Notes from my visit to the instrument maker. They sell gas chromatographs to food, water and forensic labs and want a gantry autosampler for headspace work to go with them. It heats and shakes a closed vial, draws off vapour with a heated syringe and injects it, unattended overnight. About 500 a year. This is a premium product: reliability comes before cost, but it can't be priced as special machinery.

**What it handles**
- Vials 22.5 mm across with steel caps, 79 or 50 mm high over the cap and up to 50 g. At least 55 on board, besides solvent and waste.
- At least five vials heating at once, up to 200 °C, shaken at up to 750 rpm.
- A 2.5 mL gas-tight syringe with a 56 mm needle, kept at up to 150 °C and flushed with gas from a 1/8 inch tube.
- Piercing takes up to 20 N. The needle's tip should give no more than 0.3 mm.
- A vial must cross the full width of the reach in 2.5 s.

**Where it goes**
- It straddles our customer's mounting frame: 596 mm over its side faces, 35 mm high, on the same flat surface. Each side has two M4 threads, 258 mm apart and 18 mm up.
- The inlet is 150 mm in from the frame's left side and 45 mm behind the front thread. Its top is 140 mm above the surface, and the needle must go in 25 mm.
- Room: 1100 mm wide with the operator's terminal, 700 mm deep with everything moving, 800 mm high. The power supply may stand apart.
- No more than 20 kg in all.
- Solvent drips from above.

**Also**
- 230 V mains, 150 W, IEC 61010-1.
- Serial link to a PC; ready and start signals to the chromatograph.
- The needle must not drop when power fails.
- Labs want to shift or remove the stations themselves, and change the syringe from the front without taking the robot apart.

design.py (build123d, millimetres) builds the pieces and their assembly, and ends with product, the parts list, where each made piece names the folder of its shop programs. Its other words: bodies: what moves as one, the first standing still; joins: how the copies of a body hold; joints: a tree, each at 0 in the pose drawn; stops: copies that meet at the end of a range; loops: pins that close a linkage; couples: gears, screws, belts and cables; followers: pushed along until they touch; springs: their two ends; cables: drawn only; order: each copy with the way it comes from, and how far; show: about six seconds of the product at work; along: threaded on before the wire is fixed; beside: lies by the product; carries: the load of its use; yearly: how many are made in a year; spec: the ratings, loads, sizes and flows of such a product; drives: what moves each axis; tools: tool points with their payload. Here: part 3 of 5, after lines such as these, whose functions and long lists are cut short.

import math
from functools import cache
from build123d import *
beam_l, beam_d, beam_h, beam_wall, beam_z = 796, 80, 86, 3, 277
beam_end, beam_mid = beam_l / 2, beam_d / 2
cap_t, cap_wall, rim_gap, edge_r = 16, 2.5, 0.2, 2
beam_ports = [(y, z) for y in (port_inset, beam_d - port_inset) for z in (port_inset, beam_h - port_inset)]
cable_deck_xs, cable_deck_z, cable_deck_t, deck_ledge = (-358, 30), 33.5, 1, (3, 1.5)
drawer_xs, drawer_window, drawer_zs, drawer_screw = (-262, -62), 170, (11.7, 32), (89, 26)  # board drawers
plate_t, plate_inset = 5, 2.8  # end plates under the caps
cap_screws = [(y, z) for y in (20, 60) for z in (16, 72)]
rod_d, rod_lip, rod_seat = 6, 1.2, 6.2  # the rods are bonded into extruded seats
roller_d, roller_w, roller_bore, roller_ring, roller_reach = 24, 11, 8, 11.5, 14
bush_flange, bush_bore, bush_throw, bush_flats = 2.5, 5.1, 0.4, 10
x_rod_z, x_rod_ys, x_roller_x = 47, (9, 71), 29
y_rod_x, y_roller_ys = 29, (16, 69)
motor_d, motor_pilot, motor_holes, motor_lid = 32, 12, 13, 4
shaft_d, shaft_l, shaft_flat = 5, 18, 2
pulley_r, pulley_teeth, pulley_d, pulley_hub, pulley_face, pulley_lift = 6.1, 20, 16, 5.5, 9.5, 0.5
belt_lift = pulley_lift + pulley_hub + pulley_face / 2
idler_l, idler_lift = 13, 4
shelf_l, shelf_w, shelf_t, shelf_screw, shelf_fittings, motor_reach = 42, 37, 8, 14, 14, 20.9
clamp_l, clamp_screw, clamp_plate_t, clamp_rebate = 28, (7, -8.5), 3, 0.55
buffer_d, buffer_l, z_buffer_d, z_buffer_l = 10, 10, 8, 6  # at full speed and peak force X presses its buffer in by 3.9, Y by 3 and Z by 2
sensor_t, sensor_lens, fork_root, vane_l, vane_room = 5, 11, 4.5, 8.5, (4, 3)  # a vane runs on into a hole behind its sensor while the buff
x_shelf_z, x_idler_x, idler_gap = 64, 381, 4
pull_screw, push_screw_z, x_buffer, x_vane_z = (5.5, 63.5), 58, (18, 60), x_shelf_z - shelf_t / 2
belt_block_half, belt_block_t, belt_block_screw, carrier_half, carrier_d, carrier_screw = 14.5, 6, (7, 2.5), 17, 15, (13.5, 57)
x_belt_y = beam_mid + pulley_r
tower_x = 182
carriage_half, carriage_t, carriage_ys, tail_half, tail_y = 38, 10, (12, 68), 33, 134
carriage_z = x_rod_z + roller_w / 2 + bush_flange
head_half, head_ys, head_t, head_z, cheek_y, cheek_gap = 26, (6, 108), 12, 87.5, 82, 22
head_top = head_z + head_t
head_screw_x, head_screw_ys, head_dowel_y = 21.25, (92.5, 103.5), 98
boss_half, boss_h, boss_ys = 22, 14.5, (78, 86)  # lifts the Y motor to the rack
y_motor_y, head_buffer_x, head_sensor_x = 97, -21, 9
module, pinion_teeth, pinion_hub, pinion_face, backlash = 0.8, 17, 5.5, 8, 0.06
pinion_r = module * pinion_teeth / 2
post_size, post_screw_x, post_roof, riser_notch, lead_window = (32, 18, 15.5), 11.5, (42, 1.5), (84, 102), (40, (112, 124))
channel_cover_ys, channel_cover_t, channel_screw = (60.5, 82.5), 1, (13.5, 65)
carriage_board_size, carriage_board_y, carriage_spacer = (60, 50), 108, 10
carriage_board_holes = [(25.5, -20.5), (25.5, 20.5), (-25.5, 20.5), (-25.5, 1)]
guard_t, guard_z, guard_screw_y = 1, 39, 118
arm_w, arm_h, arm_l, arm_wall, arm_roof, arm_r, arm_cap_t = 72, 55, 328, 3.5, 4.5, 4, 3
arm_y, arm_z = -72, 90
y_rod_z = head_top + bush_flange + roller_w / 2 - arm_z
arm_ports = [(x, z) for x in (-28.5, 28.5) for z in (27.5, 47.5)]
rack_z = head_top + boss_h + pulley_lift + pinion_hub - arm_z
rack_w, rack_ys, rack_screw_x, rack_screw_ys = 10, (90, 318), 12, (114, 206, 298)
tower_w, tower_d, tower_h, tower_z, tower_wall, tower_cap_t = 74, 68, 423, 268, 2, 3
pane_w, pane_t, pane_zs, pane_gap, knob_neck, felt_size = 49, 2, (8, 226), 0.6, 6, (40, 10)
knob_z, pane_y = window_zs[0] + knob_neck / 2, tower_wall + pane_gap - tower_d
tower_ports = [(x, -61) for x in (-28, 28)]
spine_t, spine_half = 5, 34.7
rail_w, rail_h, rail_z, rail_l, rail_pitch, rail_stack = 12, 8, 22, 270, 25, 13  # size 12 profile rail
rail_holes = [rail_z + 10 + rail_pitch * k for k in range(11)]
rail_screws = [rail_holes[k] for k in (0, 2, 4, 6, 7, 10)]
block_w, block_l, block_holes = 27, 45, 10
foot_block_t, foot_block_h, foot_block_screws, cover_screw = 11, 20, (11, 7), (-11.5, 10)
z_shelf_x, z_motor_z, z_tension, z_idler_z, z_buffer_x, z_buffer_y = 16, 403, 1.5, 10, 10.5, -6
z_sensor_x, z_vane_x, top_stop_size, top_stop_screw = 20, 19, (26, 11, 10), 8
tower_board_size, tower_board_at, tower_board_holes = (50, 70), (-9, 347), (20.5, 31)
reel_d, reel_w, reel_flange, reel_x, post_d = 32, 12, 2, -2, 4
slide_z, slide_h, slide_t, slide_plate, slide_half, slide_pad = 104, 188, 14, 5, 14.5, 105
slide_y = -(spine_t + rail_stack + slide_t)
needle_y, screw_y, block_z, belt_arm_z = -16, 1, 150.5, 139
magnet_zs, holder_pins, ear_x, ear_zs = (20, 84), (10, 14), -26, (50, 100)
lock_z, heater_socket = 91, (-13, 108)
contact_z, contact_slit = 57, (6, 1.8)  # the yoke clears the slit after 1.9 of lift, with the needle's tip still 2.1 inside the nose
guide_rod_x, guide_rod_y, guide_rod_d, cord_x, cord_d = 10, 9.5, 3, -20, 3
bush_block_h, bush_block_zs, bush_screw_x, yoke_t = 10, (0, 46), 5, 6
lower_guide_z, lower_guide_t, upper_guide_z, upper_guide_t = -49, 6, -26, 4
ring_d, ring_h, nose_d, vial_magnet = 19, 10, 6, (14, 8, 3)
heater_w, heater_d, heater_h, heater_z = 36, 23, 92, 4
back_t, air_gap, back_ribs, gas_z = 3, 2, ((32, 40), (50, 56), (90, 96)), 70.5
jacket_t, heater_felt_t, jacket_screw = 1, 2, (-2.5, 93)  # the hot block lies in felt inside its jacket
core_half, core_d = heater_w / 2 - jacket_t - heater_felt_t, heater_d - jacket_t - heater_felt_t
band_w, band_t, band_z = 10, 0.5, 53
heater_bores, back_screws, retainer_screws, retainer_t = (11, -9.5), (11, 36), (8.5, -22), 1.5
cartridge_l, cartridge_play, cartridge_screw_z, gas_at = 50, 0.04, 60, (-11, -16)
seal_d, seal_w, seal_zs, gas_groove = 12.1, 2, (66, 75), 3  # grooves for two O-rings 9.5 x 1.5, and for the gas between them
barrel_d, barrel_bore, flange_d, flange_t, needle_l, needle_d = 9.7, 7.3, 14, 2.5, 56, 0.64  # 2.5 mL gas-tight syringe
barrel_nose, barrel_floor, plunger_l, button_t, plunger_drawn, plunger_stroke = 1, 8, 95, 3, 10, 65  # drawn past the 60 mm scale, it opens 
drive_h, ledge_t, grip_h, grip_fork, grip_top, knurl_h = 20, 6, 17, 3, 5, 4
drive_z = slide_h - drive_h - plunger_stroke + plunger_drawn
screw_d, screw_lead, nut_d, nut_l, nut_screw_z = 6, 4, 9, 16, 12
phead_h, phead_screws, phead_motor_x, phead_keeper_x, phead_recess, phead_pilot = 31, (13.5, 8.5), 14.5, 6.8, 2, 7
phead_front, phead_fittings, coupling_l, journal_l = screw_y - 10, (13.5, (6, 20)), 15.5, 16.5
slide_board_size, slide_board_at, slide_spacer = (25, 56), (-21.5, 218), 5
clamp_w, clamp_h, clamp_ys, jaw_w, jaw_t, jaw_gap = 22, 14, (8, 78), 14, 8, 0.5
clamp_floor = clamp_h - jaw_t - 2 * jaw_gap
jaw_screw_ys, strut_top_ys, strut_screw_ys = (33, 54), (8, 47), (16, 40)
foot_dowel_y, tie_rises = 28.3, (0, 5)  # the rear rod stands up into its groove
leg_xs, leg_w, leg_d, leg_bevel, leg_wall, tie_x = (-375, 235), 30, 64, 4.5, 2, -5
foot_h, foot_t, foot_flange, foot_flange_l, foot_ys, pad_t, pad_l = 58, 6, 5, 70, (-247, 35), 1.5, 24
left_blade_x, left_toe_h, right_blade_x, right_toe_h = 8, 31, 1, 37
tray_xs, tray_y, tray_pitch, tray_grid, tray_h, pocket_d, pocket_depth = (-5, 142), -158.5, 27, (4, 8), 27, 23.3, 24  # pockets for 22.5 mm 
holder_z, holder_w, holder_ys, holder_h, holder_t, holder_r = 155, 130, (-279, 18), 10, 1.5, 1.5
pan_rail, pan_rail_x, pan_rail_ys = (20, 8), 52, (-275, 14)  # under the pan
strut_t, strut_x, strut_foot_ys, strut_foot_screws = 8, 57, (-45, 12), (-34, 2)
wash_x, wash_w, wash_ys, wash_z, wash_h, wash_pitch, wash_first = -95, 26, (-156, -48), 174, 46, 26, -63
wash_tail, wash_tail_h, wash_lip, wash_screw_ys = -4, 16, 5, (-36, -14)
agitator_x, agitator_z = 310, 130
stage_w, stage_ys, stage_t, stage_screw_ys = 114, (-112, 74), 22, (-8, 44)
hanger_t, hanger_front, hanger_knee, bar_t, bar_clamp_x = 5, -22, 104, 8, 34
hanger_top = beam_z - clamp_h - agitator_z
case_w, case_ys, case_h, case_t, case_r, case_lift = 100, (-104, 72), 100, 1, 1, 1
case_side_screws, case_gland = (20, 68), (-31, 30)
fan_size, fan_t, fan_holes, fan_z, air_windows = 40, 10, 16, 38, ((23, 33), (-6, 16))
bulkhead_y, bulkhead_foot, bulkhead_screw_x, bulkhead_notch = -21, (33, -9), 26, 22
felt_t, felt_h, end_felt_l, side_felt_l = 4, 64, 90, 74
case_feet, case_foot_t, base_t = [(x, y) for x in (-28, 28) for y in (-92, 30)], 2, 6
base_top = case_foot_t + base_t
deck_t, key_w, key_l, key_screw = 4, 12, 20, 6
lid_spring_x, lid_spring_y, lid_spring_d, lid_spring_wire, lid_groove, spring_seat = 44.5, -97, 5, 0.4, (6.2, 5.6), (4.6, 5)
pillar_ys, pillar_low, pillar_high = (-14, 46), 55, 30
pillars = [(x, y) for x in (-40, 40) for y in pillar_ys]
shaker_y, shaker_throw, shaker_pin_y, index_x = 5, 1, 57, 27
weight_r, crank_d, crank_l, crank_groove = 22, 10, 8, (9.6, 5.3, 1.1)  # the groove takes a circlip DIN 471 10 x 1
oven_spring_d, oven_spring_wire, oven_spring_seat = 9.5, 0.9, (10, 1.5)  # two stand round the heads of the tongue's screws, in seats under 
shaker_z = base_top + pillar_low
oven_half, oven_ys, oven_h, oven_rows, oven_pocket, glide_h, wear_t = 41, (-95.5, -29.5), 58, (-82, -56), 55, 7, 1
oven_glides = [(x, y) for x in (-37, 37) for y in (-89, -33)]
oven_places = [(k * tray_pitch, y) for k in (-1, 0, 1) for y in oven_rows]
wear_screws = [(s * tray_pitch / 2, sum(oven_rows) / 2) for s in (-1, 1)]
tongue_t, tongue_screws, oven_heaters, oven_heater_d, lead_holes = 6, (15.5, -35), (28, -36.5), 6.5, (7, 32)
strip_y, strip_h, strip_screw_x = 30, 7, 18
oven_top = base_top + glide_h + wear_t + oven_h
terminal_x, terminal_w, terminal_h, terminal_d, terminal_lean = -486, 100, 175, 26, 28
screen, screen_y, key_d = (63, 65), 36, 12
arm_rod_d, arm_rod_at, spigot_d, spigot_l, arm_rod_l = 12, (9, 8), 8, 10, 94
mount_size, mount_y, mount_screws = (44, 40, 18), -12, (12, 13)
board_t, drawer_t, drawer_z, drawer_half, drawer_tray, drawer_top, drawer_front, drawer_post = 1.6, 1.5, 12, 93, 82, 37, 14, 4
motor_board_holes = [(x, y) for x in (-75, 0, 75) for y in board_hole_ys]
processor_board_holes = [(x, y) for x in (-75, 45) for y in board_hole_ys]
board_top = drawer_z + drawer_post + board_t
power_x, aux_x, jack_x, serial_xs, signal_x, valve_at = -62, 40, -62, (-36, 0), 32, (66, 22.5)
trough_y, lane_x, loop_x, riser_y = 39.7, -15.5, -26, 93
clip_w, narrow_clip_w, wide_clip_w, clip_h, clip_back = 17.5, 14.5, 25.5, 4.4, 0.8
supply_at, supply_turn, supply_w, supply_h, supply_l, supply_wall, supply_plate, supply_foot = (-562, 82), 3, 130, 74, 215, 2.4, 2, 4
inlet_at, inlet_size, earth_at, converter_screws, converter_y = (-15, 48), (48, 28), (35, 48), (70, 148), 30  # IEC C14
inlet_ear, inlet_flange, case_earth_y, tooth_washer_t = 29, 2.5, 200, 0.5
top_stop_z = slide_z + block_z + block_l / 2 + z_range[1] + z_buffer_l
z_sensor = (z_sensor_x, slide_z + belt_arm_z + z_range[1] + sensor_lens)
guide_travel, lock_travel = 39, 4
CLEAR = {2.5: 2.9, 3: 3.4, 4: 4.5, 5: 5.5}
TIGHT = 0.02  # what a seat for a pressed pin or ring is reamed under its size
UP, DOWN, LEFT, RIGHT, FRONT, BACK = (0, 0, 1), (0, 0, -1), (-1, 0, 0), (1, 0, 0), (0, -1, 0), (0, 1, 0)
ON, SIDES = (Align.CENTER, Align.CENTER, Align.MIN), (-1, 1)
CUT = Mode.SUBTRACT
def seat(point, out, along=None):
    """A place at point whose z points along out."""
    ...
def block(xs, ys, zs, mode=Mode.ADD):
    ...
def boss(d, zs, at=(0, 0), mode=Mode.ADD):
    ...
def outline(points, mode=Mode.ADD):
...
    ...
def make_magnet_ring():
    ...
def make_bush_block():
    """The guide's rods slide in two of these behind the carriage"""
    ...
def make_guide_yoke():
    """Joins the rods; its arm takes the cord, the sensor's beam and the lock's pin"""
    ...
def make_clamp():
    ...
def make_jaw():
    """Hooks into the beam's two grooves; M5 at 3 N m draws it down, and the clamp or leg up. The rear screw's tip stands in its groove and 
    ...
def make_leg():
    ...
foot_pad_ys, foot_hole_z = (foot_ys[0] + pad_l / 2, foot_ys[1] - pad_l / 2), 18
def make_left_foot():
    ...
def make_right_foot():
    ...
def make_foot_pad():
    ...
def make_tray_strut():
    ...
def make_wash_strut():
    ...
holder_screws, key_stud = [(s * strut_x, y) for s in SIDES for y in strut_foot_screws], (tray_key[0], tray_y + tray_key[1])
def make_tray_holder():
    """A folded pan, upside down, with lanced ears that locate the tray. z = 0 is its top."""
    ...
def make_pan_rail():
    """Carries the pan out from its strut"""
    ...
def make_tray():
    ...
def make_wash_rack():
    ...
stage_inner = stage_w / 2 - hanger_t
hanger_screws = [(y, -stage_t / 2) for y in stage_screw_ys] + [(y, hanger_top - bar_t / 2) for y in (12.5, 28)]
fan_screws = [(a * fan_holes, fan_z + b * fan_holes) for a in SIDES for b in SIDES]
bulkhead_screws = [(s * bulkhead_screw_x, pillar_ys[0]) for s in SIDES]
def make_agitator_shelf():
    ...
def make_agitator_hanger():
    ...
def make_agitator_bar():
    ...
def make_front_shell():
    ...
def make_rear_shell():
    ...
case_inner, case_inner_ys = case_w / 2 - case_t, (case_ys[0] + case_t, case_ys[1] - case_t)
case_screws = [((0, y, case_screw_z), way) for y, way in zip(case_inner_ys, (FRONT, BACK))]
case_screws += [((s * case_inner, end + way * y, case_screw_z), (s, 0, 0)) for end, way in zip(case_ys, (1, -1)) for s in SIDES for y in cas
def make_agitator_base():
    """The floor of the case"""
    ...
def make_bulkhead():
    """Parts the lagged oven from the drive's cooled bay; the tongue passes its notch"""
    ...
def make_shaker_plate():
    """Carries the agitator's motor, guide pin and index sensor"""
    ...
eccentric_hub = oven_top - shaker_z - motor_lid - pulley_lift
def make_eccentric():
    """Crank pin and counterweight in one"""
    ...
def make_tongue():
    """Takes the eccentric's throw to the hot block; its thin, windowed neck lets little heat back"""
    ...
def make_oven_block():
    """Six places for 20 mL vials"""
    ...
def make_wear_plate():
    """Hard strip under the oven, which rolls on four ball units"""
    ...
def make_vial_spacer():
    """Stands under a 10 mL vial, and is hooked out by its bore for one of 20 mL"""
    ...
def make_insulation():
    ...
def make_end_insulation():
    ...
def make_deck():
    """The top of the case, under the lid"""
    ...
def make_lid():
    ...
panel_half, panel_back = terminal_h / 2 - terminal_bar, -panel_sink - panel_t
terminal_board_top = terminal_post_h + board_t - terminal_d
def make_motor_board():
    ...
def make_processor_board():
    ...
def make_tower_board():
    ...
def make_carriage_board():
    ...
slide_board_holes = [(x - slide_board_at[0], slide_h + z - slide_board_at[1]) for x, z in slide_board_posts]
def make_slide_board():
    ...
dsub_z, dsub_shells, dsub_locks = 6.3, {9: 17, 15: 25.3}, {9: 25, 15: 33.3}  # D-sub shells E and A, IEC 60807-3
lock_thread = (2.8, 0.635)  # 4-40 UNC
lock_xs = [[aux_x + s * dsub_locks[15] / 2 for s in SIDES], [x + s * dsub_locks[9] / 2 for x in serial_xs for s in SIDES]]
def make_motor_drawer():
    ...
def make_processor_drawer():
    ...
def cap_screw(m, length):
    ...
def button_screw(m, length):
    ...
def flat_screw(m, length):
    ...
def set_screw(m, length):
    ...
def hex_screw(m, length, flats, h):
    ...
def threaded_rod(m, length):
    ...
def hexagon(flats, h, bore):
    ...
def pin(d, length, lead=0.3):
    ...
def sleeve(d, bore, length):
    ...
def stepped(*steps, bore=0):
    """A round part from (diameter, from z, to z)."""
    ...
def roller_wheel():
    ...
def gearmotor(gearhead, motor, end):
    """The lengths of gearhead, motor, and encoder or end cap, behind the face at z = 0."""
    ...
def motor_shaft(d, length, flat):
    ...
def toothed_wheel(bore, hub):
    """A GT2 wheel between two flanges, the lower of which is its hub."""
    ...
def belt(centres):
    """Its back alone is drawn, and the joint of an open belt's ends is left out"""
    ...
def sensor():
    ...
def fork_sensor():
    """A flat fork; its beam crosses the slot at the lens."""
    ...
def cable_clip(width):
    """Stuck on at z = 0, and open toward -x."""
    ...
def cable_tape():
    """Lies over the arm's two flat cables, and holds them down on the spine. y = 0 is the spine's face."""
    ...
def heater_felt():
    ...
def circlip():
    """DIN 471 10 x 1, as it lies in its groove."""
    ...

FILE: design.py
@cache
def spring_reel():
    """x = 0 passes through its two screws."""
    drum = reel_x - z_shelf_x + shelf_t / 2
    with BuildPart() as part:
        block((drum - reel_d / 2, shelf_t / 2), (-shelf_w / 2, shelf_w / 2), (0, reel_flange))
        boss(reel_d, (reel_flange, reel_flange + reel_w), (drum, 0))
        hole([(0, s * shelf_fittings, 0) for s in SIDES], UP, CLEAR[3], reel_flange)
    return part.part


@cache
def ball_unit():
    with BuildPart() as part:
        add(stepped((8, 0, glide_h - 1.2), (3, -5, 0)))
        with Locations((0, 0, glide_h - 2)):
            Sphere(2)
    return part.part


@cache
def fan():
    with BuildPart() as part:
        with BuildSketch():
            RectangleRounded(fan_size, fan_size, 3)
            Circle(19, mode=CUT)
            Circle(10)
            with PolarLocations(14.5, 4):
                Rectangle(11, 2)
            with GridLocations(2 * fan_holes, 2 * fan_holes, 2, 2):
                Circle(CLEAR[3] / 2, mode=CUT)
        extrude(amount=fan_t)
    return part.part


@cache
def o_ring(bore, cord):
    with BuildPart() as part:
        Torus((bore + cord) / 2, cord / 2)
    return part.part


@cache
def rail():
    with BuildPart() as part:
        block((-rail_w / 2, rail_w / 2), (-rail_h, 0), (0, rail_l))
        for s in SIDES:
            block((s * (rail_w / 2 - 0.8), s * rail_w), (-6.5, -4.5), (0, rail_l), CUT)
        counterbored([(0, -rail_h, z - rail_z) for z in rail_holes], BACK, 3, rail_h, 4.5)
    return part.part


@cache
def rail_block():
    zs = (-block_l / 2, block_l / 2)
    with BuildPart() as part:
        block((-block_w / 2, block_w / 2), (-rail_stack, -3), zs)
        block((-rail_w / 2 - 0.03, rail_w / 2 + 0.03), (-rail_h - 0.03, 0), zs, CUT)
        for s in SIDES:
            block((s * (rail_w / 2 - 0.77), s * (rail_w / 2 + 1)), (-6.47, -4.53), zs)
        hole([(x, -rail_stack, z - block_z) for x, z in block_screws], BACK, 3, 4)
    return part.part


@cache
def plunger_motor():
    with BuildPart() as part:
        with BuildSketch():
            RectangleRounded(heater_w, 22, 3)
        extrude(amount=-3)
        add(stepped((phead_pilot - 0.02, 0, 1.5), (22, -41, -3), (15, -50, -41)))
        hole([(0, 0, 1.5)], DOWN, 4.06, 13.5)
        hole([(s * phead_motor_x, 0, 0) for s in SIDES], DOWN, CLEAR[3], 3)
    return part.part


def spring_post(length):
    return stepped((post_d, 0, length), (post_d + 2, length, length + 1), (3, -5, 0))


@cache
def lead_screw():
    """z = 0 is the shoulder under the bearings. Its thread isn't drawn"""
    with BuildPart() as part:
        add(stepped((screw_d, -84, -1), (5.4, -1, 0), (4, 0, journal_l)))
        block((-3, 3), (-3, -1.5), (11, journal_l), CUT)
    return part.part


@cache
def screw_nut():
    with BuildPart() as part:
        add(sleeve(nut_d, screw_d + 0.06, nut_l))
        hole([(0, -nut_d / 2, nut_screw_z + nut_l - drive_h)], BACK, 3.1, 1)  # the set screw's dimple
    return part.part


@cache
def heater_socket_body():
    with BuildPart() as part:
        block((-4, 4), (-7, 0), (-4, 19))
        block((-3, 3), (-7, -2), (5, 13), CUT)
        countersunk([(0, -7, 0)], BACK, 3, 7)
    return part.part


@cache
def syringe_barrel():
    r, top = barrel_d / 2, heater_top
    with BuildPart() as part:
        add(turned([(needle_d / 2, barrel_nose), (2, barrel_nose), (2, 5), (r, 6), (r, top - flange_t), (flange_d / 2, top - flange_t), (flange_d / 2, top), (barrel_bore / 2, top), (barrel_bore / 2, barrel_floor), (needle_d / 2, barrel_floor)]))
        hole([(0, 0, gas_z)], LEFT, 1, r)
    return part.part


@cache
def terminal_strip():
    with BuildPart() as part:
        Box(2 * strip_screw_x + 8, 12, strip_h, align=ON)
        hole([(s * strip_screw_x, 0, 0) for s in SIDES], UP, CLEAR[3], strip_h)
    return part.part


@cache
def solenoid():
    with BuildPart() as part:
        add(stepped((11, -20, 0), (8, 0, slide_plate), bore=2.56))
        boss(6.06, (-16, -10 + lock_travel), mode=CUT)
    return part.part


@cache
def box_part(xs, ys, zs, cavity=None):
    with BuildPart() as part:
        block(xs, ys, zs)
        if cavity:
            block(*cavity, CUT)
    return part.part


def dee(width, inset=0):
    with BuildSketch(Plane.XZ) as shape:
        with Locations((0, dsub_z)):
            Trapezoid(width - 2 * inset, 8 - 2 * inset, 80, rotation=180)
        fillet(shape.vertices(), 2.2 - inset)
    return shape.sketch


@cache
def dsub_socket(pins):
    """D-sub, right-angled. y = 0 is its flange."""
    half = dsub_shells[pins] / 2 + 7
    with BuildPart() as part:
        block((-half, half), (-11, 0), (0, 12.5))
        extrude(dee(dsub_shells[pins]), 7.5, dir=BACK)
        extrude(dee(dsub_shells[pins], 0.6), 7.5, dir=BACK, mode=CUT)
        hole([(s * dsub_locks[pins] / 2, 0, dsub_z) for s in SIDES], FRONT, lock_thread[0], 6)
    return part.part


@cache
def dsub_plug(pins):
    half = dsub_shells[pins] / 2 + 7
    with BuildPart() as part:
        with BuildSketch(Plane.XY.offset(dsub_z)) as hood:
            outline([(-half, 7.5), (half, 7.5), (half, 22), (6, 40), (-6, 40), (-half, 22)])
            fillet(hood.vertices(), 2)
        extrude(amount=7, both=True)
        extrude(dee(dsub_shells[pins], 0.6 - TIGHT), 7.5, dir=BACK)
    return part.part


@cache
def plug(xs, zs, length):
    """A keyed plug whose nose stands 9 deep in its socket."""
    return box_part((xs[0] - TIGHT, xs[1] + TIGHT), (-9, length), zs)


@cache
def power_plug():
    """Its latch reaches over the socket's top."""
    with BuildPart() as part:
        add(plug(*power_nose, 16))
        block((-2.5, 2.5), (7, 10), (power_nose[1][1], 13.5))
        block((-2.5, 2.5), (-6, 16), (11.5, 13.5))
    return part.part


@cache
def gas_valve():
    with BuildPart() as part:
        block((-8, 8), (-8, 8), (-32, 0))
        add(stepped((8, 0, 9), (6, 9, 16)))
        hole([(0, 0, 16)], DOWN, 3.2, 10)
    return part.part


@cache
def display():
    with BuildPart() as part:
        Box(70, 76, panel_back - terminal_board_top, align=ON)
        Box(screen[0] - 1, screen[1] - 1, panel_back - terminal_board_top + 1, align=ON)
    return part.part


@cache
def encoder():
    with BuildPart() as part:
        Box(12, 12, 6.5, align=ON)
        boss(7, (6.5, 11.5))
        hole([(0, 0, 11.5)], DOWN, 6.06, 10)
    return part.part


@cache
def encoder_shaft():
    with BuildPart() as part:
        boss(6, (1.6, 17.5))
        block((1.5, 4), (-4, 4), (12, 17.5), CUT)
    return part.part


@cache
def converter():
    with BuildPart() as part:
        block((-48.5, 48.5), (converter_y, converter_y + 159), (0, 30))
        hole([(0, y, 0) for y in converter_screws], UP, 3, 5)
    return part.part


@cache
def mains_inlet():
    w, h = inlet_size[0] / 2, inlet_size[1] / 2
    with BuildPart() as part:
        block((-inlet_ear - 4, inlet_ear + 4), (0, inlet_flange), (-h - 1.5, h + 1.5))
        hole([(s * inlet_ear, 0, 0) for s in SIDES], BACK, CLEAR[3], inlet_flange)
        block((0.2 - w, w - 0.2), (-20, 0), (0.2 - h, h - 0.2))
        block((-20, 4), (-14, inlet_flange), (-8, 8), CUT)
        block((9, 20), (inlet_flange, 6), (-8, 8))
    return part.part


@cache
def male_standoff():
    with BuildPart() as part:
        add(hexagon(7, pillar_high, 4))
        boss(4, (-10, pillar_high - 10))
    return part.part


# ======== Where the units stand

BEAM = Pos(0, 0, beam_z)
CARRIAGE = BEAM * Pos(tower_x, 0, 0)
ARM = CARRIAGE * Pos(0, arm_y, arm_z)
TOWER = Pos(tower_x, arm_y, tower_z)
SLIDE = TOWER * Pos(0, slide_y, slide_z)
AGITATOR = Pos(agitator_x, 0, agitator_z)
TERMINAL = BEAM * Pos(terminal_x, *arm_rod_at) * Rot(90 - terminal_lean, 0, 0) * Pos(0, -mount_y, terminal_d + mount_size[2] / 2)
SUPPLY = Pos(*supply_at, supply_foot) * Rot(0, 0, supply_turn)
DRAWERS = [BEAM * Pos(x, 0, 0) for x in drawer_xs]
END_PLATES = [BEAM * Pos(-beam_end, 0, 0), BEAM * Pos(beam_end, beam_d, 0) * Rot(0, 0, 180)]
SHELVES = [BEAM * Pos(-beam_end, beam_mid, x_shelf_z), TOWER * seat((z_shelf_x, -spine_t, z_motor_z), RIGHT, FRONT)]
X_AXLE, Z_AXLE = [shelf * Pos(motor_reach, 0, 0) * Rot(0, 0, 90) for shelf in SHELVES]
Y_AXLE = CARRIAGE * Pos(0, y_motor_y, head_top + boss_h)
SHAKER = AGITATOR * Pos(0, shaker_y, shaker_z + motor_lid) * Rot(0, 0, 90)
AXLES = [X_AXLE, Y_AXLE, Z_AXLE, SHAKER]
IDLERS = [BEAM * Pos(x_idler_x, beam_mid, x_shelf_z + idler_lift), TOWER * seat((z_shelf_x + idler_lift, z_belt_y, z_idler_z), RIGHT)]
BELT_JOINT, BELT_CLAMP = CARRIAGE * Pos(0, x_belt_y, carriage_z + carriage_t), SLIDE * seat((z_belt_x, 0, belt_arm_z), FRONT, DOWN)
PLAIN, ECCENTRIC, ROLLER_SCREWS = [[CARRIAGE * seat((x, y, carriage_z), DOWN, RIGHT) for x, y in x_rollers[k]] + [CARRIAGE * seat((x, y, head_top), UP, BACK) for x, y in y_rollers[k]] for k in range(3)]
ROLLERS = [place * Pos(0, 0, bush_flange) for place in PLAIN[:2] + ECCENTRIC[:2] + PLAIN[2:] + ECCENTRIC[2:]]
SENSORS = [SHELVES[0] * seat((shelf_l, shelf_fittings, -shelf_t / 2), RIGHT, BACK), CARRIAGE * seat((head_sensor_x, head_ys[0], head_top - head_t / 2), FRONT, RIGHT),
           TOWER * seat((z_sensor[0], -spine_t, z_sensor[1]), FRONT, UP), SLIDE * seat((ear_x, 0, contact_z + sensor_lens), FRONT, UP),
           AGITATOR * seat((index_x, shaker_y + sensor_lens, shaker_z + motor_lid), UP, BACK)]
BUFFERS = [SHELVES[0] * seat((shelf_l, -shelf_fittings, -shelf_t / 2), RIGHT), BEAM * seat((beam_end, *x_buffer), LEFT),
           CARRIAGE * seat((head_buffer_x, head_ys[0], head_top - head_t / 2), FRONT), CARRIAGE * seat((head_screw_x, head_ys[1], head_top - head_t / 2), BACK)]
Z_BUFFERS = [TOWER * seat((-z_buffer_x, z_buffer_y - spine_t, foot_block_h), UP), TOWER * seat((z_buffer_x, z_buffer_y - spine_t, top_stop_z), DOWN)]
PHEAD = SLIDE * Pos(0, 0, slide_h)
SCREW = PHEAD * Pos(0, screw_y, phead_recess)
PLUNGER_MOTOR = PHEAD * seat((0, screw_y, phead_h), DOWN, RIGHT)
NEEDLE = SLIDE * Pos(0, needle_y, 0)
grip_z = drive_z + drive_h - ledge_t - grip_h
button_top = grip_z + grip_fork + button_t
LOCK = SLIDE * seat((ear_x, 0, lock_z), BACK)
HEATER_SOCKET = SLIDE * Pos(heater_socket[0], 0, heater_socket[1])
TOWER_BOARD = TOWER * seat((tower_board_at[0], -8, tower_board_at[1]), FRONT, RIGHT)
CARRIAGE_BOARD = CARRIAGE * Pos(0, carriage_board_y, carriage_z - carriage_spacer - board_t)
SLIDE_BOARD = SLIDE * seat((slide_board_at[0], phead_front - slide_spacer, slide_board_at[1]), FRONT, RIGHT)
REEL = TOWER * seat((z_shelf_x - shelf_t / 2, -spine_t - shelf_l, z_motor_z), FRONT, RIGHT)
post_z, roof_z, slide_clip_z = carriage_z - post_size[2], arm_h - arm_roof, slide_board_at[1] + slide_board_size[1] / 2 - 6
CLIPS = [BEAM * seat((-140, beam_mid + clip_w / 2, beam_wall), UP, BACK), CARRIAGE * seat((0, beam_mid - clip_w / 2 - 0.4, post_z), DOWN, FRONT),
         SLIDE * seat((loop_x + 9, phead_front - slide_spacer, slide_clip_z), BACK, RIGHT)]
NARROW_CLIPS = [CARRIAGE * seat((lane_x + 8, riser_y, head_top + boss_h), UP, RIGHT), *[ARM * seat((lane_x + 8, y, roof_z), DOWN, RIGHT) for y in (30, 190)]]
felt_y, felt_z = case_inner_ys[0] + felt_t + side_felt_l / 2, base_top + felt_h / 2
LAGGING = [AGITATOR * seat((s * case_inner, felt_y, felt_z + felt_t), (-s, 0, 0), BACK) for s in SIDES] + [AGITATOR * seat((0, felt_y, base_top), UP, BACK)]
END_LAGGING = [AGITATOR * seat((0, case_inner_ys[0], felt_z + felt_t), BACK, RIGHT), AGITATOR * seat((0, bulkhead_y, felt_z), FRONT, RIGHT)]
strut_xs = [x + s * strut_x for x in tray_xs for s in SIDES]
clamp_xs = strut_xs + [wash_x] + [agitator_x + s * bar_clamp_x for s in SIDES]
ties = [(x + tie_x, y, rise) for x in leg_xs for y, rise in zip(jaw_screw_ys, tie_rises)]
yoke_z = bush_block_zs[1] + bush_block_h
deck_z = case_lift + case_h - deck_t
lid_z = deck_z + deck_t
oven_spring_zs = (oven_top + tongue_t, deck_z + oven_spring_seat[1])
oven_spring_l = oven_spring_zs[1] - oven_spring_zs[0]
lid_spring_z, lid_spring_l = lid_z + lid_spring_d / 2, case_inner_ys[1] - lid_spring_y

posts = [DRAWERS[0] * Pos(x, y, drawer_z) for x, y in motor_board_holes] + [DRAWERS[1] * Pos(x, y, drawer_z) for x, y in processor_board_holes]
PORT = lambda drawer, x: DRAWERS[drawer] * Pos(x, beam_d, board_top)
VALVE = DRAWERS[1] * seat((valve_at[0], beam_d, valve_at[1]), BACK, RIGHT)
EARTHS = [SUPPLY * seat((earth_at[0], supply_l - supply_plate, earth_at[1]), FRONT), SUPPLY * Pos(earth_at[0], case_earth_y, supply_wall)]
power_nose, jack_nose, servo = ((-4, 4), (1, 9)), ((-4.8, 4.8), (3, 9.6)), (22, 16, 6)

if __name__ == "__main__":
    assembly = Compound(children=[
        # Beam and X drive
        BEAM * make_beam(),  # Beam-1
        *[BEAM * seat((-beam_end, y, x_rod_z), RIGHT) * pin(rod_d, beam_l) for y in x_rod_ys],  # X rod
        BEAM * Pos(0, 0, cable_deck_z) * make_cable_deck(),  # Cable deck-1
        *[place * cable_clip(clip_w) for place in CLIPS],  # Cable clip
        *[place * cable_clip(narrow_clip_w) for place in NARROW_CLIPS],  # Narrow cable clip
        *[place * make_end_plate() for place in END_PLATES],  # End plate
        *[place * seat((-plate_t, y, z), LEFT) * flat_screw(4, 16) for place in END_PLATES for y, z in beam_ports],  # End plate screw
        BEAM * Pos(-beam_end, 0, 0) * make_left_cap(),  # Left cap-1
        BEAM * Pos(beam_end + rim_gap, 0, 0) * make_right_cap(),  # Right cap-1
        *[place * seat((8 - cap_t, y, z), LEFT) * cap_screw(3, 8) for place in END_PLATES for y, z in cap_screws],  # Cap screw
        *[place * make_motor_shelf() for place in SHELVES],  # Motor shelf
        *[SHELVES[0] * seat((-plate_t, s * shelf_screw, -shelf_t / 2), LEFT) * flat_screw(3, 12) for s in SIDES],  # X shelf screw
        *[axle * Pos(0, 0, -motor_lid) * gearmotor(*servo) for axle in (X_AXLE, Y_AXLE)],  # Gearmotor
        *[axle * Pos(0, 0, -motor_lid) * motor_shaft(shaft_d, shaft_l, shaft_flat) for axle in (X_AXLE, Y_AXLE)],  # Gearmotor shaft
        *[axle * Pos(s * motor_holes, 0, 0) * flat_screw(3, 8) for axle in AXLES for s in SIDES],  # Motor screw, thread lock
        *[axle * Pos(0, 0, pulley_lift) * toothed_wheel(shaft_d, pulley_hub) for axle in (X_AXLE, Z_AXLE)],  # Pulley
        *[axle * seat((shaft_flat + 5, 0, pulley_lift + z), RIGHT) * set_screw(3, 5) for axle, z in ((X_AXLE, pulley_hub / 2), (Z_AXLE, pulley_hub / 2), (SHAKER, 3))],  # Hub screw, thread lock
        IDLERS[0] * make_idler_block(),  # Idler block-1
        *[BEAM * seat((beam_end + plate_t, beam_mid + s * pull_screw[0], pull_screw[1]), RIGHT) * cap_screw(4, 20) for s in SIDES],  # Tension screw
        BEAM * seat((beam_end - idler_gap + 10, beam_mid, push_screw_z), RIGHT) * set_screw(4, 10),  # Tension lock screw-1
        *[place * sleeve(5, 3.1, idler_l) for place in IDLERS],  # Idler hub
        *[place * Pos(0, 0, 1) * toothed_wheel(5.06, 1) for place in IDLERS],  # Idler wheel
        *[place * Pos(0, 0, idler_l) * button_screw(3, 18) for place in IDLERS],  # Idler screw, thread lock
        SHELVES[0] * Pos(motor_reach, 0, belt_lift) * belt(x_idler_x + beam_end - motor_reach),  # X belt-1
        *[place * fork_sensor() for place in SENSORS[:3]],  # Home sensor
        *[place * Pos(0, 0, sensor_t) * flat_screw(3, 10) for place in SENSORS],  # Sensor screw
        *[place * stepped((buffer_d, 0, buffer_l), (3, -5, 0)) for place in BUFFERS],  # Buffer
        *[place * stepped((z_buffer_d, 0, z_buffer_l), (3, -5, 0)) for place in Z_BUFFERS],  # Z buffer
        # Electronics in the beam
        DRAWERS[0] * make_motor_drawer(),  # Motor drawer-1
        DRAWERS[1] * make_processor_drawer(),  # Processor drawer-1
        *[place * sleeve(4.2, 3, drawer_post) for place in posts],  # Drawer standoff
        DRAWERS[0] * Pos(0, 0, board_top - board_t) * make_motor_board(),  # Motor board-1
        DRAWERS[1] * Pos(0, 0, board_top - board_t) * make_processor_board(),  # Processor board-1
        *[place * Pos(0, 0, drawer_post + board_t) * button_screw(3, 5) for place in posts],  # Drawer board screw
        *[place * seat((s * drawer_screw[0], beam_d + drawer_t, drawer_screw[1]), BACK) * button_screw(3, 6) for place in DRAWERS for s in SIDES],  # Drawer screw
        PORT(0, power_x) * box_part((-4.8, 4.8), (-13, 0), (0, 10), (power_nose[0], (-9, 0), power_nose[1])),  # Power socket-1
        PORT(0, power_x) * power_plug(),  # Power plug-1
        PORT(0, aux_x) * dsub_socket(15),  # Agitator socket-1
        PORT(0, aux_x) * dsub_plug(15),  # Agitator plug-1
        PORT(1, jack_x) * box_part((-6.6, 6.6), (-18, 0), (0, 12), (jack_nose[0], (-9, 0), jack_nose[1])),  # Terminal jack-1
        PORT(1, jack_x) * plug(*jack_nose, 8),  # Terminal plug-1
        *[PORT(1, x) * dsub_socket(9) for x in serial_xs],  # Serial socket
        *[PORT(k, x) * seat((0, drawer_t, dsub_z), BACK, RIGHT) * hex_screw(lock_thread[0], 6, 4.75, 4.8) for k in (0, 1) for x in lock_xs[k]],  # Screw lock
        PORT(1, signal_x) * box_part((-7.8, 7.8), (-10, 0), (0, 8), ((-6.8, 6.8), (-8, 0), (1, 7))),  # Signal socket-1
        VALVE * gas_valve(),  # Gas valve-1
        VALVE * Pos(0, 0, drawer_t) * hexagon(13, 4, 8),  # Valve nut-1
        # Cross carriage and Y drive
        CARRIAGE * Pos(0, 0, carriage_z) * make_carriage_plate(),  # Carriage plate-1
        CARRIAGE * Pos(0, 0, head_top) * make_carriage_head(),  # Carriage head-1
        *[CARRIAGE * seat((x, y, carriage_z), DOWN) * cap_screw(4, 20) for x, y in head_screws],  # Head screw
        *[CARRIAGE * Pos(x, y, carriage_z + carriage_t - 7) * pin(3, 12) for x, y in head_dowels],  # Head dowel
        CARRIAGE * seat((-carriage_half - vane_l, x_vane_y, x_vane_z), RIGHT) * pin(3, 16),  # X vane-1
        *[place * make_roller_bush() for place in PLAIN],  # Roller bush
        *[place * make_eccentric_bush() for place in ECCENTRIC],  # Eccentric bush
        *[place * sleeve(roller_ring, roller_bore, roller_w) for place in ROLLERS],  # Roller hub
        *[place * roller_wheel() for place in ROLLERS],  # Roller
        *[place * Pos(0, 0, bush_flange + roller_w) * button_screw(5, 20) for place in ROLLER_SCREWS],  # Roller screw, thread lock
        BELT_JOINT * make_belt_block(),  # Belt block-1
        BELT_JOINT * make_belt_carrier(),  # Belt carrier-1
        *[BELT_JOINT * seat((s * belt_block_screw[0], -belt_block_t, belt_block_screw[1]), FRONT) * cap_screw(2.5, 12) for s in SIDES],  # Belt block screw
        *[CARRIAGE * seat((s * carrier_screw[0], carrier_screw[1], carriage_z), DOWN) * button_screw(3, 16) for s in SIDES],  # Carrier screw, thread lock
        CARRIAGE * Pos(*carrier_pin, carriage_z + carriage_t - 6) * pin(3, 10),  # Carrier pin-1
        CARRIAGE * Pos(0, beam_mid, post_z) * make_cable_post(),  # Cable post-1
        *[CARRIAGE * Pos(s * post_screw_x, beam_mid, carriage_z + carriage_t) * flat_screw(3, 16) for s in SIDES],  # Cable post screw
        CARRIAGE * Pos(0, 0, carriage_z - channel_cover_t) * make_channel_cover(),  # Channel cover-1
        *[CARRIAGE * seat((s * channel_screw[0], channel_screw[1], carriage_z - channel_cover_t), DOWN) * button_screw(3, 6) for s in SIDES],  # Channel screw
        *[CARRIAGE * seat((x, y, carriage_z), DOWN) * sleeve(5, 3.2, carriage_spacer) for x, y in carriage_board_posts],  # Carriage spacer
        CARRIAGE_BOARD * make_carriage_board(),  # Carriage board-1
        *[CARRIAGE_BOARD * seat((x, y, 0), DOWN) * button_screw(3, 18) for x, y in carriage_board_holes],  # Carriage board screw
        CARRIAGE * make_carriage_guard(),  # Carriage guard-1
        *[CARRIAGE * seat((*point, carriage_z + carriage_t / 2), out) * Pos(0, 0, guard_t) * button_screw(3, 6) for point, out in guard_screws],  # Guard screw
        Y_AXLE * Pos(0, 0, pulley_lift) * make_pinion(),  # Pinion-1
        Y_AXLE * seat((shaft_flat + 4, 0, pulley_lift + pinion_hub / 2), RIGHT) * set_screw(3, 4),  # Pinion screw, thread lock-1
        # Cross arm
        ARM * make_arm(),  # Arm-1
        *[ARM * seat((s * y_rod_x, 0, y_rod_z), BACK) * pin(rod_d, arm_l) for s in SIDES],  # Y rod
        ARM * Pos(pinion_r, y_motor_y - arm_y, rack_z) * make_rack(),  # Rack-1
        *[ARM * seat((rack_screw_x, y, rack_z), DOWN) * cap_screw(3, 14) for y in rack_screw_ys],  # Rack screw
        ARM * Pos(0, arm_l, 0) * make_arm_cap(),  # Arm cap-1
        *[ARM * seat((x, arm_l + arm_cap_t, z), BACK) * flat_screw(4, 12) for x, z in arm_ports],  # Arm cap screw
        # Tower and Z drive
        TOWER * make_spine(),  # Spine-1
        *[TOWER * seat((x, -spine_t, z), FRONT) * flat_screw(4, 16) for x, z in spine_screws],  # Spine screw
        TOWER * seat((y_vane[0], vane_l, y_vane[1]), FRONT) * pin(3, 12),  # Y vane-1
        TOWER * seat((lane_x + 8.5, -spine_t, spine_clip_z), FRONT, RIGHT) * cable_clip(wide_clip_w),  # Wide cable clip-1
        TOWER * Pos(0, -spine_t, 0) * cable_tape(),  # Cable tape-1
        TOWER * make_tower_cover(),  # Tower cover-1
        TOWER * Pos(0, pane_y, 0) * make_window_pane(),  # Window pane-1
        TOWER * seat((0, pane_y, knob_z), FRONT) * stepped((3.15, -pane_t, 0), (knob_neck, 0, 3.2), (8, 3.2, 7)),  # Pane knob-1
        TOWER * seat((0, pane_y, pane_zs[1] - felt_size[1] / 2 - 2), FRONT, RIGHT) * box_part(*[(-size / 2, size / 2) for size in felt_size], (0, pane_gap + 0.15)),  # Pane felt-1
        TOWER * Pos(0, 0, tower_h) * make_tower_cap(),  # Tower cap-1
        *[TOWER * Pos(x, y, tower_h + tower_cap_t) * flat_screw(3, 10) for x, y in tower_ports],  # Tower cap screw
        TOWER * seat((-tower_w / 2, *cover_screw), LEFT) * button_screw(3, 8),  # Cover screw-1
        TOWER * Pos(0, -spine_t, rail_z) * rail(),  # Z rail-1
        *[TOWER * seat((0, -spine_t - 3.5, z), FRONT) * cap_screw(3, 8) for z in rail_screws],  # Rail screw
        TOWER * Pos(0, -spine_t, slide_z + block_z) * rail_block(),  # Z rail block-1
        TOWER * Pos(0, -spine_t, 0) * make_foot_block(),  # Foot block-1
        *[TOWER * seat((s * foot_block_screws[0], -spine_t - foot_block_t, foot_block_screws[1]), FRONT) * flat_screw(3, 16) for s in SIDES],  # Foot block screw
        TOWER * Pos(z_buffer_x, -spine_t, top_stop_z) * make_top_stop(),  # Top stop-1
        *[TOWER * seat((x, -spine_t - top_stop_size[1], z), FRONT) * flat_screw(3, 16) for x, z in top_stop_screws],  # Top stop screw
        *[SHELVES[1] * seat((-spine_t, s * shelf_screw, -shelf_t / 2), LEFT) * button_screw(3, 12) for s in SIDES],  # Z shelf screw
        Z_AXLE * Pos(0, 0, -motor_lid) * gearmotor(*servo),  # Z gearmotor-1
        Z_AXLE * Pos(0, 0, -motor_lid) * motor_shaft(shaft_d, shaft_l, shaft_flat),  # Z gearmotor shaft-1
        TOWER * seat((z_belt_x, z_belt_y, z_motor_z), RIGHT, DOWN) * belt(z_motor_z - z_idler_z),  # Z belt-1
        *[TOWER * seat((x, 0, z), FRONT) * sleeve(4.2, 3, 8) for x, z in tower_board_posts],  # Tower standoff
        TOWER_BOARD * make_tower_board(),  # Tower board-1
        *[TOWER * seat((x, -8 - board_t, z), FRONT) * button_screw(3, 6) for x, z in tower_board_posts],  # Tower board screw
        REEL * spring_reel(),  # Balancer-1
        *[REEL * Pos(0, s * shelf_fittings, reel_flange) * button_screw(3, 6) for s in SIDES],  # Balancer screw
        PHEAD * seat((balancer_post[0], phead_front, balancer_post[1]), FRONT) * spring_post(16),  # Balancer post-1
        # Z carriage and plunger drive
        SLIDE * make_z_carriage(),  # Z carriage-1
        BELT_CLAMP * make_belt_clamp(),  # Belt clamp-1
        *[BELT_CLAMP * Pos(s * clamp_screw[0], clamp_screw[1], clamp_plate_t) * cap_screw(3, 8) for s in SIDES],  # Belt clamp screw
        *[SLIDE * seat((x, 5, z), FRONT) * cap_screw(3, 12) for x, z in block_screws],  # Z block screw
        SLIDE * seat((z_vane_x, -slide_y - spine_t - 1, belt_arm_z), FRONT) * pin(3, 20),  # Z vane-1
        PHEAD * make_plunger_head(),  # Plunger head-1
        *[PHEAD * Pos(s * phead_screws[0], phead_screws[1], phead_h - 3.5) * cap_screw(3, 35) for s in SIDES],  # Plunger head screw
        *[SCREW * Pos(0, 0, z) * sleeve(9, 6, 4) for z in (0, 4)],  # Screw bearing outer
        *[SCREW * Pos(0, 0, z) * sleeve(5.6, 4, 4) for z in (0, 4)],  # Screw bearing inner
        *[SCREW * seat((s * phead_keeper_x, 0, 0), DOWN) * button_screw(3, 5) for s in SIDES],  # Bearing keeper screw
        SCREW * lead_screw(),  # Lead screw-1
        SLIDE * Pos(0, screw_y, drive_z + drive_h - nut_l) * screw_nut(),  # Lead screw nut-1
        SLIDE * seat((0, screw_y - nut_d / 2 - 3, drive_z + nut_screw_z), FRONT) * set_screw(3, 4),  # Nut set screw, thread lock-1
        SCREW * Pos(0, 0, 8) * make_coupling(),  # Coupling-1
        *[SCREW * seat((0, -4.5, 8 + z), FRONT) * set_screw(3, 3) for z in coupling_screw_zs],  # Coupling screw, thread lock
        PLUNGER_MOTOR * plunger_motor(),  # Plunger motor-1
        PLUNGER_MOTOR * Rot(0, 0, 90) * motor_shaft(4, 12, 1.5),  # Plunger motor shaft-1
        *[PHEAD * Pos(s * phead_motor_x, screw_y, phead_h + 3) * cap_screw(3, 8) for s in SIDES],  # Plunger motor screw
        *[SLIDE_BOARD * seat((x, y, 0), DOWN) * sleeve(5, 3.2, slide_spacer) for x, y in slide_board_holes],  # Slide spacer
        SLIDE_BOARD * make_slide_board(),  # Slide board-1
        *[SLIDE_BOARD * Pos(x, y, board_t) * button_screw(3, 12) for x, y in slide_board_holes],  # Slide board screw
        SLIDE * Pos(0, 0, drive_z) * make_drive_block(),  # Drive block-1
        NEEDLE * Pos(0, 0, grip_z) * make_plunger_holder(),  # Plunger holder-1
        *[NEEDLE * Pos(0, 0, z) * make_knurled_nut() for z in (button_top, drive_z + drive_h)],  # Knurled nut
        NEEDLE * Pos(0, 0, button_top + 25) * threaded_rod(4, 25),  # Plunger stud-1
        # Heated syringe
        SLIDE * Pos(0, 0, heater_z) * make_syringe_heater(),  # Syringe heater-1
        SLIDE * Pos(0, 0, heater_z) * make_heater_back(),  # Heater back-1
        *[SLIDE * seat((s * back_screws[0], 0, back_screws[1]), BACK) * flat_screw(3, 12) for s in SIDES],  # Heater back screw
        *[SLIDE * seat((0, y, z), BACK) * pin(10, 3, 0.2) for y in (0, -back_t) for z in magnet_zs],  # Holder magnet
        *[SLIDE * seat((s * holder_pins[0], -back_t, holder_pins[1]), BACK) * pin(3, 8) for s in SIDES],  # Holder pin
        SLIDE * Pos(0, 0, heater_z) * heater_felt(),  # Heater felt-1
        SLIDE * Pos(0, 0, heater_z) * make_heater_jacket(),  # Heater jacket-1
        *[SLIDE * seat((s * heater_w / 2, *jacket_screw), (s, 0, 0)) * button_screw(2.5, 8) for s in SIDES],  # Jacket screw
        SLIDE * Pos(0, 0, band_z) * make_heater_band(),  # Heater band-1
        *[SLIDE * seat((s * band_half, jacket_screw[0], band_z), (s, 0, 0)) * button_screw(2.5, 8) for s in SIDES],  # Band screw
        SLIDE * Pos(*heater_bores, heater_top - cartridge_l) * pin(5 - cartridge_play, cartridge_l),  # Syringe cartridge-1
        SLIDE * Pos(-heater_bores[0], heater_bores[1], heater_top - cartridge_l) * pin(5 - cartridge_play, cartridge_l),  # Syringe probe-1
        *[SLIDE * seat((s * heater_bores[0], heater_bores[1] - (5 - cartridge_play) / 2 - 5, cartridge_screw_z), FRONT) * set_screw(3, 5) for s in SIDES],  # Cartridge screw
        *[NEEDLE * Pos(0, 0, z) * o_ring(9.5, 1.5) for z in seal_zs],  # Barrel seal
        SLIDE * seat((-core_half, gas_at[1], gas_z), LEFT) * set_screw(3, 3),  # Gas plug, thread lock-1
        SLIDE * Pos(0, 0, heater_top) * make_syringe_retainer(),  # Syringe retainer-1
        *[SLIDE * Pos(s * retainer_screws[0], retainer_screws[1], heater_top + retainer_t) * button_screw(3, 6) for s in SIDES],  # Retainer screw
        SLIDE * Pos(*gas_at, heater_top) * stepped((4, -5, 0), (6, 0, 4), bore=1.6),  # Gas fitting-1
        HEATER_SOCKET * heater_socket_body(),  # Heater socket-1
        HEATER_SOCKET * seat((0, -7, 0), FRONT) * flat_screw(3, 12),  # Heater socket screw-1
        HEATER_SOCKET * box_part((-3 - TIGHT, 3 + TIGHT), (-14, -2), (5, 13)),  # Heater plug-1
        NEEDLE * syringe_barrel(),  # Syringe barrel-1
        NEEDLE * Pos(0, 0, barrel_nose - needle_l) * sleeve(needle_d, 0.34, needle_l + 6),  # Syringe needle-1
        NEEDLE * Pos(0, 0, barrel_floor + plunger_drawn) * stepped((barrel_bore - 0.04, 0, 8), (6.8, 8, plunger_l), (13, plunger_l, plunger_l + button_t)),  # Syringe plunger-1
        # Needle guide
        *[SLIDE * Pos(0, 0, z) * make_bush_block() for z in bush_block_zs],  # Bush block
        *[SLIDE * seat((x, 0, z), FRONT) * flat_screw(3, 12) for x, z in bush_screws],  # Bush block screw
        *[SLIDE * Pos(s * guide_rod_x, guide_rod_y, lower_guide_z) * pin(guide_rod_d, yoke_z + yoke_t - lower_guide_z) for s in SIDES],  # Guide rod
        SLIDE * Pos(0, 0, lower_guide_z) * make_lower_guide(),  # Lower guide-1
        NEEDLE * Pos(0, 0, lower_guide_z - ring_h) * make_guide_nose(),  # Guide nose-1
        NEEDLE * Pos(0, 0, lower_guide_z - ring_h) * make_magnet_ring(),  # Magnet ring-1
        NEEDLE * Pos(0, 0, lower_guide_z - ring_h) * sleeve(*vial_magnet),  # Vial magnet-1
        SLIDE * Pos(0, 0, yoke_z) * make_guide_yoke(),  # Guide yoke-1
        SLIDE * Pos(0, 0, upper_guide_z) * make_upper_guide(),  # Upper guide-1
        SLIDE * Pos(0, guide_rod_y, upper_guide_z) * stepped((guide_rod_d, 0, bush_block_h - upper_guide_z), (5, bush_block_h - upper_guide_z, bush_block_h - upper_guide_z + 1)),  # Guide hanger-1
        SLIDE * Pos(cord_x, guide_rod_y, 0) * stepped((cord_d, 0, yoke_z + yoke_t), (5.5, -4, 0), (5.5, yoke_z + yoke_t, yoke_z + yoke_t + 4)),  # Elastic cord-1
        SENSORS[3] * sensor(),  # Contact sensor-1
        LOCK * solenoid(),  # Lock solenoid-1
        LOCK * stepped((2.5, -10, slide_plate), (6, -16, -10)),  # Lock solenoid pin-1
        # Clamps and legs
        *[BEAM * Pos(x, 0, 0) * make_jaw() for x in clamp_xs + [x + tie_x for x in leg_xs]],  # Jaw
        *[BEAM * Pos(x, 0, 0) * make_clamp() for x in clamp_xs],  # Clamp
        *[BEAM * seat((x, jaw_screw_ys[1], -clamp_h), DOWN, RIGHT) * hex_screw(5, 20, 8, 3.5) for x in clamp_xs],  # Jaw screw
        *[BEAM * Pos(x, y, clamp_floor - clamp_h) * flat_screw(4, 12) for x in clamp_xs for y in strut_screw_ys],  # Clamp screw
        *[Pos(x, beam_mid, foot_h) * make_leg() for x in leg_xs],  # Leg
        Pos(leg_xs[0], beam_mid, 0) * make_left_foot(),  # Left foot-1
        Pos(leg_xs[1], beam_mid, 0) * make_right_foot(),  # Right foot-1
        *[BEAM * Pos(x, y, rise - jaw_gap) * threaded_rod(5, 235) for x, y, rise in ties],  # Tie rod
        *[seat((x, y, foot_h - foot_flange), DOWN, BACK) * hexagon(8, 4.7, 5) for x, y, _ in ties],  # Tie nut
        *[Pos(x + tie_x, beam_mid + s * foot_dowel_y, foot_h - foot_flange) * pin(3, 10) for x in leg_xs for s in SIDES],  # Foot dowel
        *[Pos(x + blade + foot_t / 2, beam_mid + y, 0) * make_foot_pad() for x, blade in zip(leg_xs, (left_blade_x, right_blade_x)) for y in foot_pad_ys],  # Foot pad
        # Trays and wash rack
        *[BEAM * Pos(x, 0, -clamp_h) * make_tray_strut() for x in strut_xs],  # Tray strut
        *[Pos(x, 0, holder_z) * make_tray_holder() for x in tray_xs],  # Tray holder
        *[Pos(x, 0, holder_z) * Pos(*key_stud) * stepped((4, -6, 0), (6, 0, 8)) for x in tray_xs],  # Tray key
        *[Pos(x, 0, holder_z) * seat((*key_stud, -holder_t), DOWN) * hexagon(7, 3.2, 4) for x in tray_xs],  # Tray key nut
        *[Pos(x + s * pan_rail_x, 0, holder_z - holder_t - (s < 0) * pan_rail[1]) * Rot(0, 180 * (s < 0), 0) * make_pan_rail() for x in tray_xs for s in SIDES],  # Pan rail
        *[seat((x + u, y, holder_z - holder_t - pan_rail[1]), DOWN) * cap_screw(4, 16) for x in tray_xs for u, y in holder_screws],  # Holder screw
        *[Pos(x, tray_y, holder_z) * make_tray() for x in tray_xs],  # Tray
        BEAM * Pos(wash_x, 0, -clamp_h) * make_wash_strut(),  # Wash strut-1
        Pos(wash_x, 0, wash_z) * make_wash_rack(),  # Wash rack-1

        *[seat((wash_x, y, wash_z + wash_lip), DOWN) * cap_screw(4, 20) for y in wash_screw_ys],  # Wash rack screw
        # Agitator
        AGITATOR * Pos(0, 0, hanger_top) * make_agitator_bar(),  # Agitator bar-1
        *[AGITATOR * Pos(x, 0, 0) * make_agitator_hanger() for x in (-stage_w / 2, stage_inner)],  # Agitator hanger
        *[AGITATOR * seat((s * stage_w / 2, y, z), (s, 0, 0)) * button_screw(4, 12) for s in SIDES for y, z in hanger_screws],  # Hanger screw
        AGITATOR * make_agitator_shelf(),  # Agitator shelf-1
        *[AGITATOR * Pos(x, y, 0) * sleeve(20, 4.5, case_foot_t) for x, y in case_feet],  # Case foot
        *[AGITATOR * seat((x, y, -4), DOWN) * cap_screw(4, 12) for x, y in case_feet],  # Case foot screw, thread lock
        AGITATOR * Pos(0, 0, case_foot_t) * make_agitator_base(),  # Agitator base-1
        AGITATOR * Pos(0, case_ys[0], case_lift) * make_front_shell(),  # Front shell-1
        AGITATOR * Pos(0, case_ys[1], case_lift) * Rot(0, 0, 180) * make_rear_shell(),  # Rear shell-1
        *[AGITATOR * seat(point, out) * Pos(0, 0, case_t) * button_screw(3, 6) for point, out in case_screws],  # Case screw, thread lock
        AGITATOR * seat((case_gland[0], case_inner_ys[1], case_lift + case_gland[1]), BACK) * stepped((10, -1.5, 0), (8, 0, case_t), (10, case_t, case_t + 1.5), bore=5),  # Case grommet-1
        *[place * make_insulation() for place in LAGGING],  # Insulation
        *[place * make_end_insulation() for place in END_LAGGING],  # End insulation
        AGITATOR * make_bulkhead(),  # Bulkhead-1
        *[AGITATOR * Pos(x, y, base_top + case_t) * button_screw(3, 6) for x, y in bulkhead_screws],  # Bulkhead screw, thread lock
        AGITATOR * seat((0, case_inner_ys[1], fan_z), FRONT, RIGHT) * fan(),  # Fan-1
        *[AGITATOR * seat((x, case_ys[1], z), BACK) * button_screw(3, 16) for x, z in fan_screws],  # Fan screw, thread lock
        *[AGITATOR * seat((x, case_inner_ys[1] - fan_t, z), FRONT, RIGHT) * hexagon(5.5, 2.4, 3) for x, z in fan_screws],  # Fan nut
        AGITATOR * Pos(0, strip_y, base_top) * terminal_strip(),  # Terminal strip-1
        *[AGITATOR * Pos(s * strip_screw_x, strip_y, base_top + strip_h) * button_screw(3, 12) for s in SIDES],  # Strip screw
        *[AGITATOR * Pos(x, y, base_top) * hexagon(7, pillar_low, 4) for x, y in pillars],  # Lower pillar
        *[AGITATOR * seat((x, y, case_foot_t), DOWN) * flat_screw(4, 12) for x, y in pillars],  # Pillar screw, thread lock
        AGITATOR * Pos(0, 0, shaker_z) * make_shaker_plate(),  # Shaker plate-1
        *[AGITATOR * Pos(x, y, shaker_z + motor_lid) * male_standoff() for x, y in pillars],  # Upper pillar
        AGITATOR * Pos(0, shaker_pin_y, shaker_z) * pin(5, 16, 0.5),  # Shaker pin-1
        AGITATOR * Pos(0, shaker_pin_y, shaker_z + motor_lid) * sleeve(6.8, 5.1, oven_top - shaker_z - motor_lid),  # Pin spacer-1
        AGITATOR * Pos(0, shaker_pin_y, oven_top) * sleeve(11, 5, 5),  # Pin bearing-1
        SHAKER * Pos(0, 0, -motor_lid) * gearmotor(22, 28, 4),  # Agitator motor-1
        SHAKER * Pos(0, 0, -motor_lid) * motor_shaft(shaft_d, shaft_l, shaft_flat),  # Agitator motor shaft-1
        SENSORS[4] * sensor(),  # Index sensor-1
        AGITATOR * Pos(0, shaker_y, oven_top - eccentric_hub) * make_eccentric(),  # Eccentric-1
        AGITATOR * Pos(0, shaker_y + shaker_throw, oven_top) * sleeve(12.9, crank_d, 5),  # Eccentric bearing inner-1
        AGITATOR * Pos(0, shaker_y + shaker_throw, oven_top) * sleeve(19, 13.4, 5),  # Eccentric bearing outer-1
        AGITATOR * Pos(0, shaker_y + shaker_throw, oven_top + crank_groove[1]) * circlip(),  # Crank circlip-1
        AGITATOR * Pos(0, 0, oven_top) * make_tongue(),  # Tongue-1
        *[AGITATOR * Pos(s * tongue_screws[0], tongue_screws[1], oven_spring_zs[0]) * sleeve(oven_spring_d, oven_spring_d - 2 * oven_spring_wire, oven_spring_l) for s in SIDES],  # Oven spring
        *[AGITATOR * Pos(s * lead_holes[0], lead_holes[1], oven_top) * stepped((6, -1, 0), (CLEAR[4], 0, tongue_t), (6, tongue_t, tongue_t + 1), bore=3.2) for s in SIDES],  # Tongue grommet
        *[AGITATOR * Pos(s * tongue_screws[0], tongue_screws[1], oven_top + tongue_t) * cap_screw(4, 12) for s in SIDES],  # Tongue screw, thread lock
        AGITATOR * Pos(0, 0, oven_top - oven_h) * make_oven_block(),  # Oven block-1
        AGITATOR * Pos(*oven_heaters, oven_top - cartridge_l) * pin(oven_heater_d - cartridge_play, cartridge_l),  # Oven cartridge-1
        AGITATOR * Pos(-oven_heaters[0], oven_heaters[1], oven_top - cartridge_l) * pin(oven_heater_d - cartridge_play, cartridge_l),  # Oven probe-1
        AGITATOR * Pos(0, 0, base_top + glide_h) * make_wear_plate(),  # Wear plate-1
        *[AGITATOR * seat((x, y, base_top + glide_h), DOWN) * button_screw(3, 6) for x, y in wear_screws],  # Wear plate screw
        *[AGITATOR * Pos(x, y, oven_top - oven_pocket) * make_vial_spacer() for x, y in oven_places],  # Vial spacer
        *[AGITATOR * Pos(x, y, base_top) * ball_unit() for x, y in oven_glides],  # Oven glide
        *[AGITATOR * seat((s * oven_heaters[0], oven_heaters[1] + (oven_heater_d - cartridge_play) / 2 + 4, oven_top - cartridge_l / 2), BACK) * set_screw(3, 4) for s in SIDES],  # Oven set screw
        AGITATOR * Pos(0, 0, deck_z) * make_deck(),  # Deck-1
        *[AGITATOR * Pos(x, y, lid_z) * flat_screw(4, 12) for x, y in pillars],  # Deck screw, thread lock
        AGITATOR * Pos(0, 0, lid_z) * make_lid(),  # Lid-1
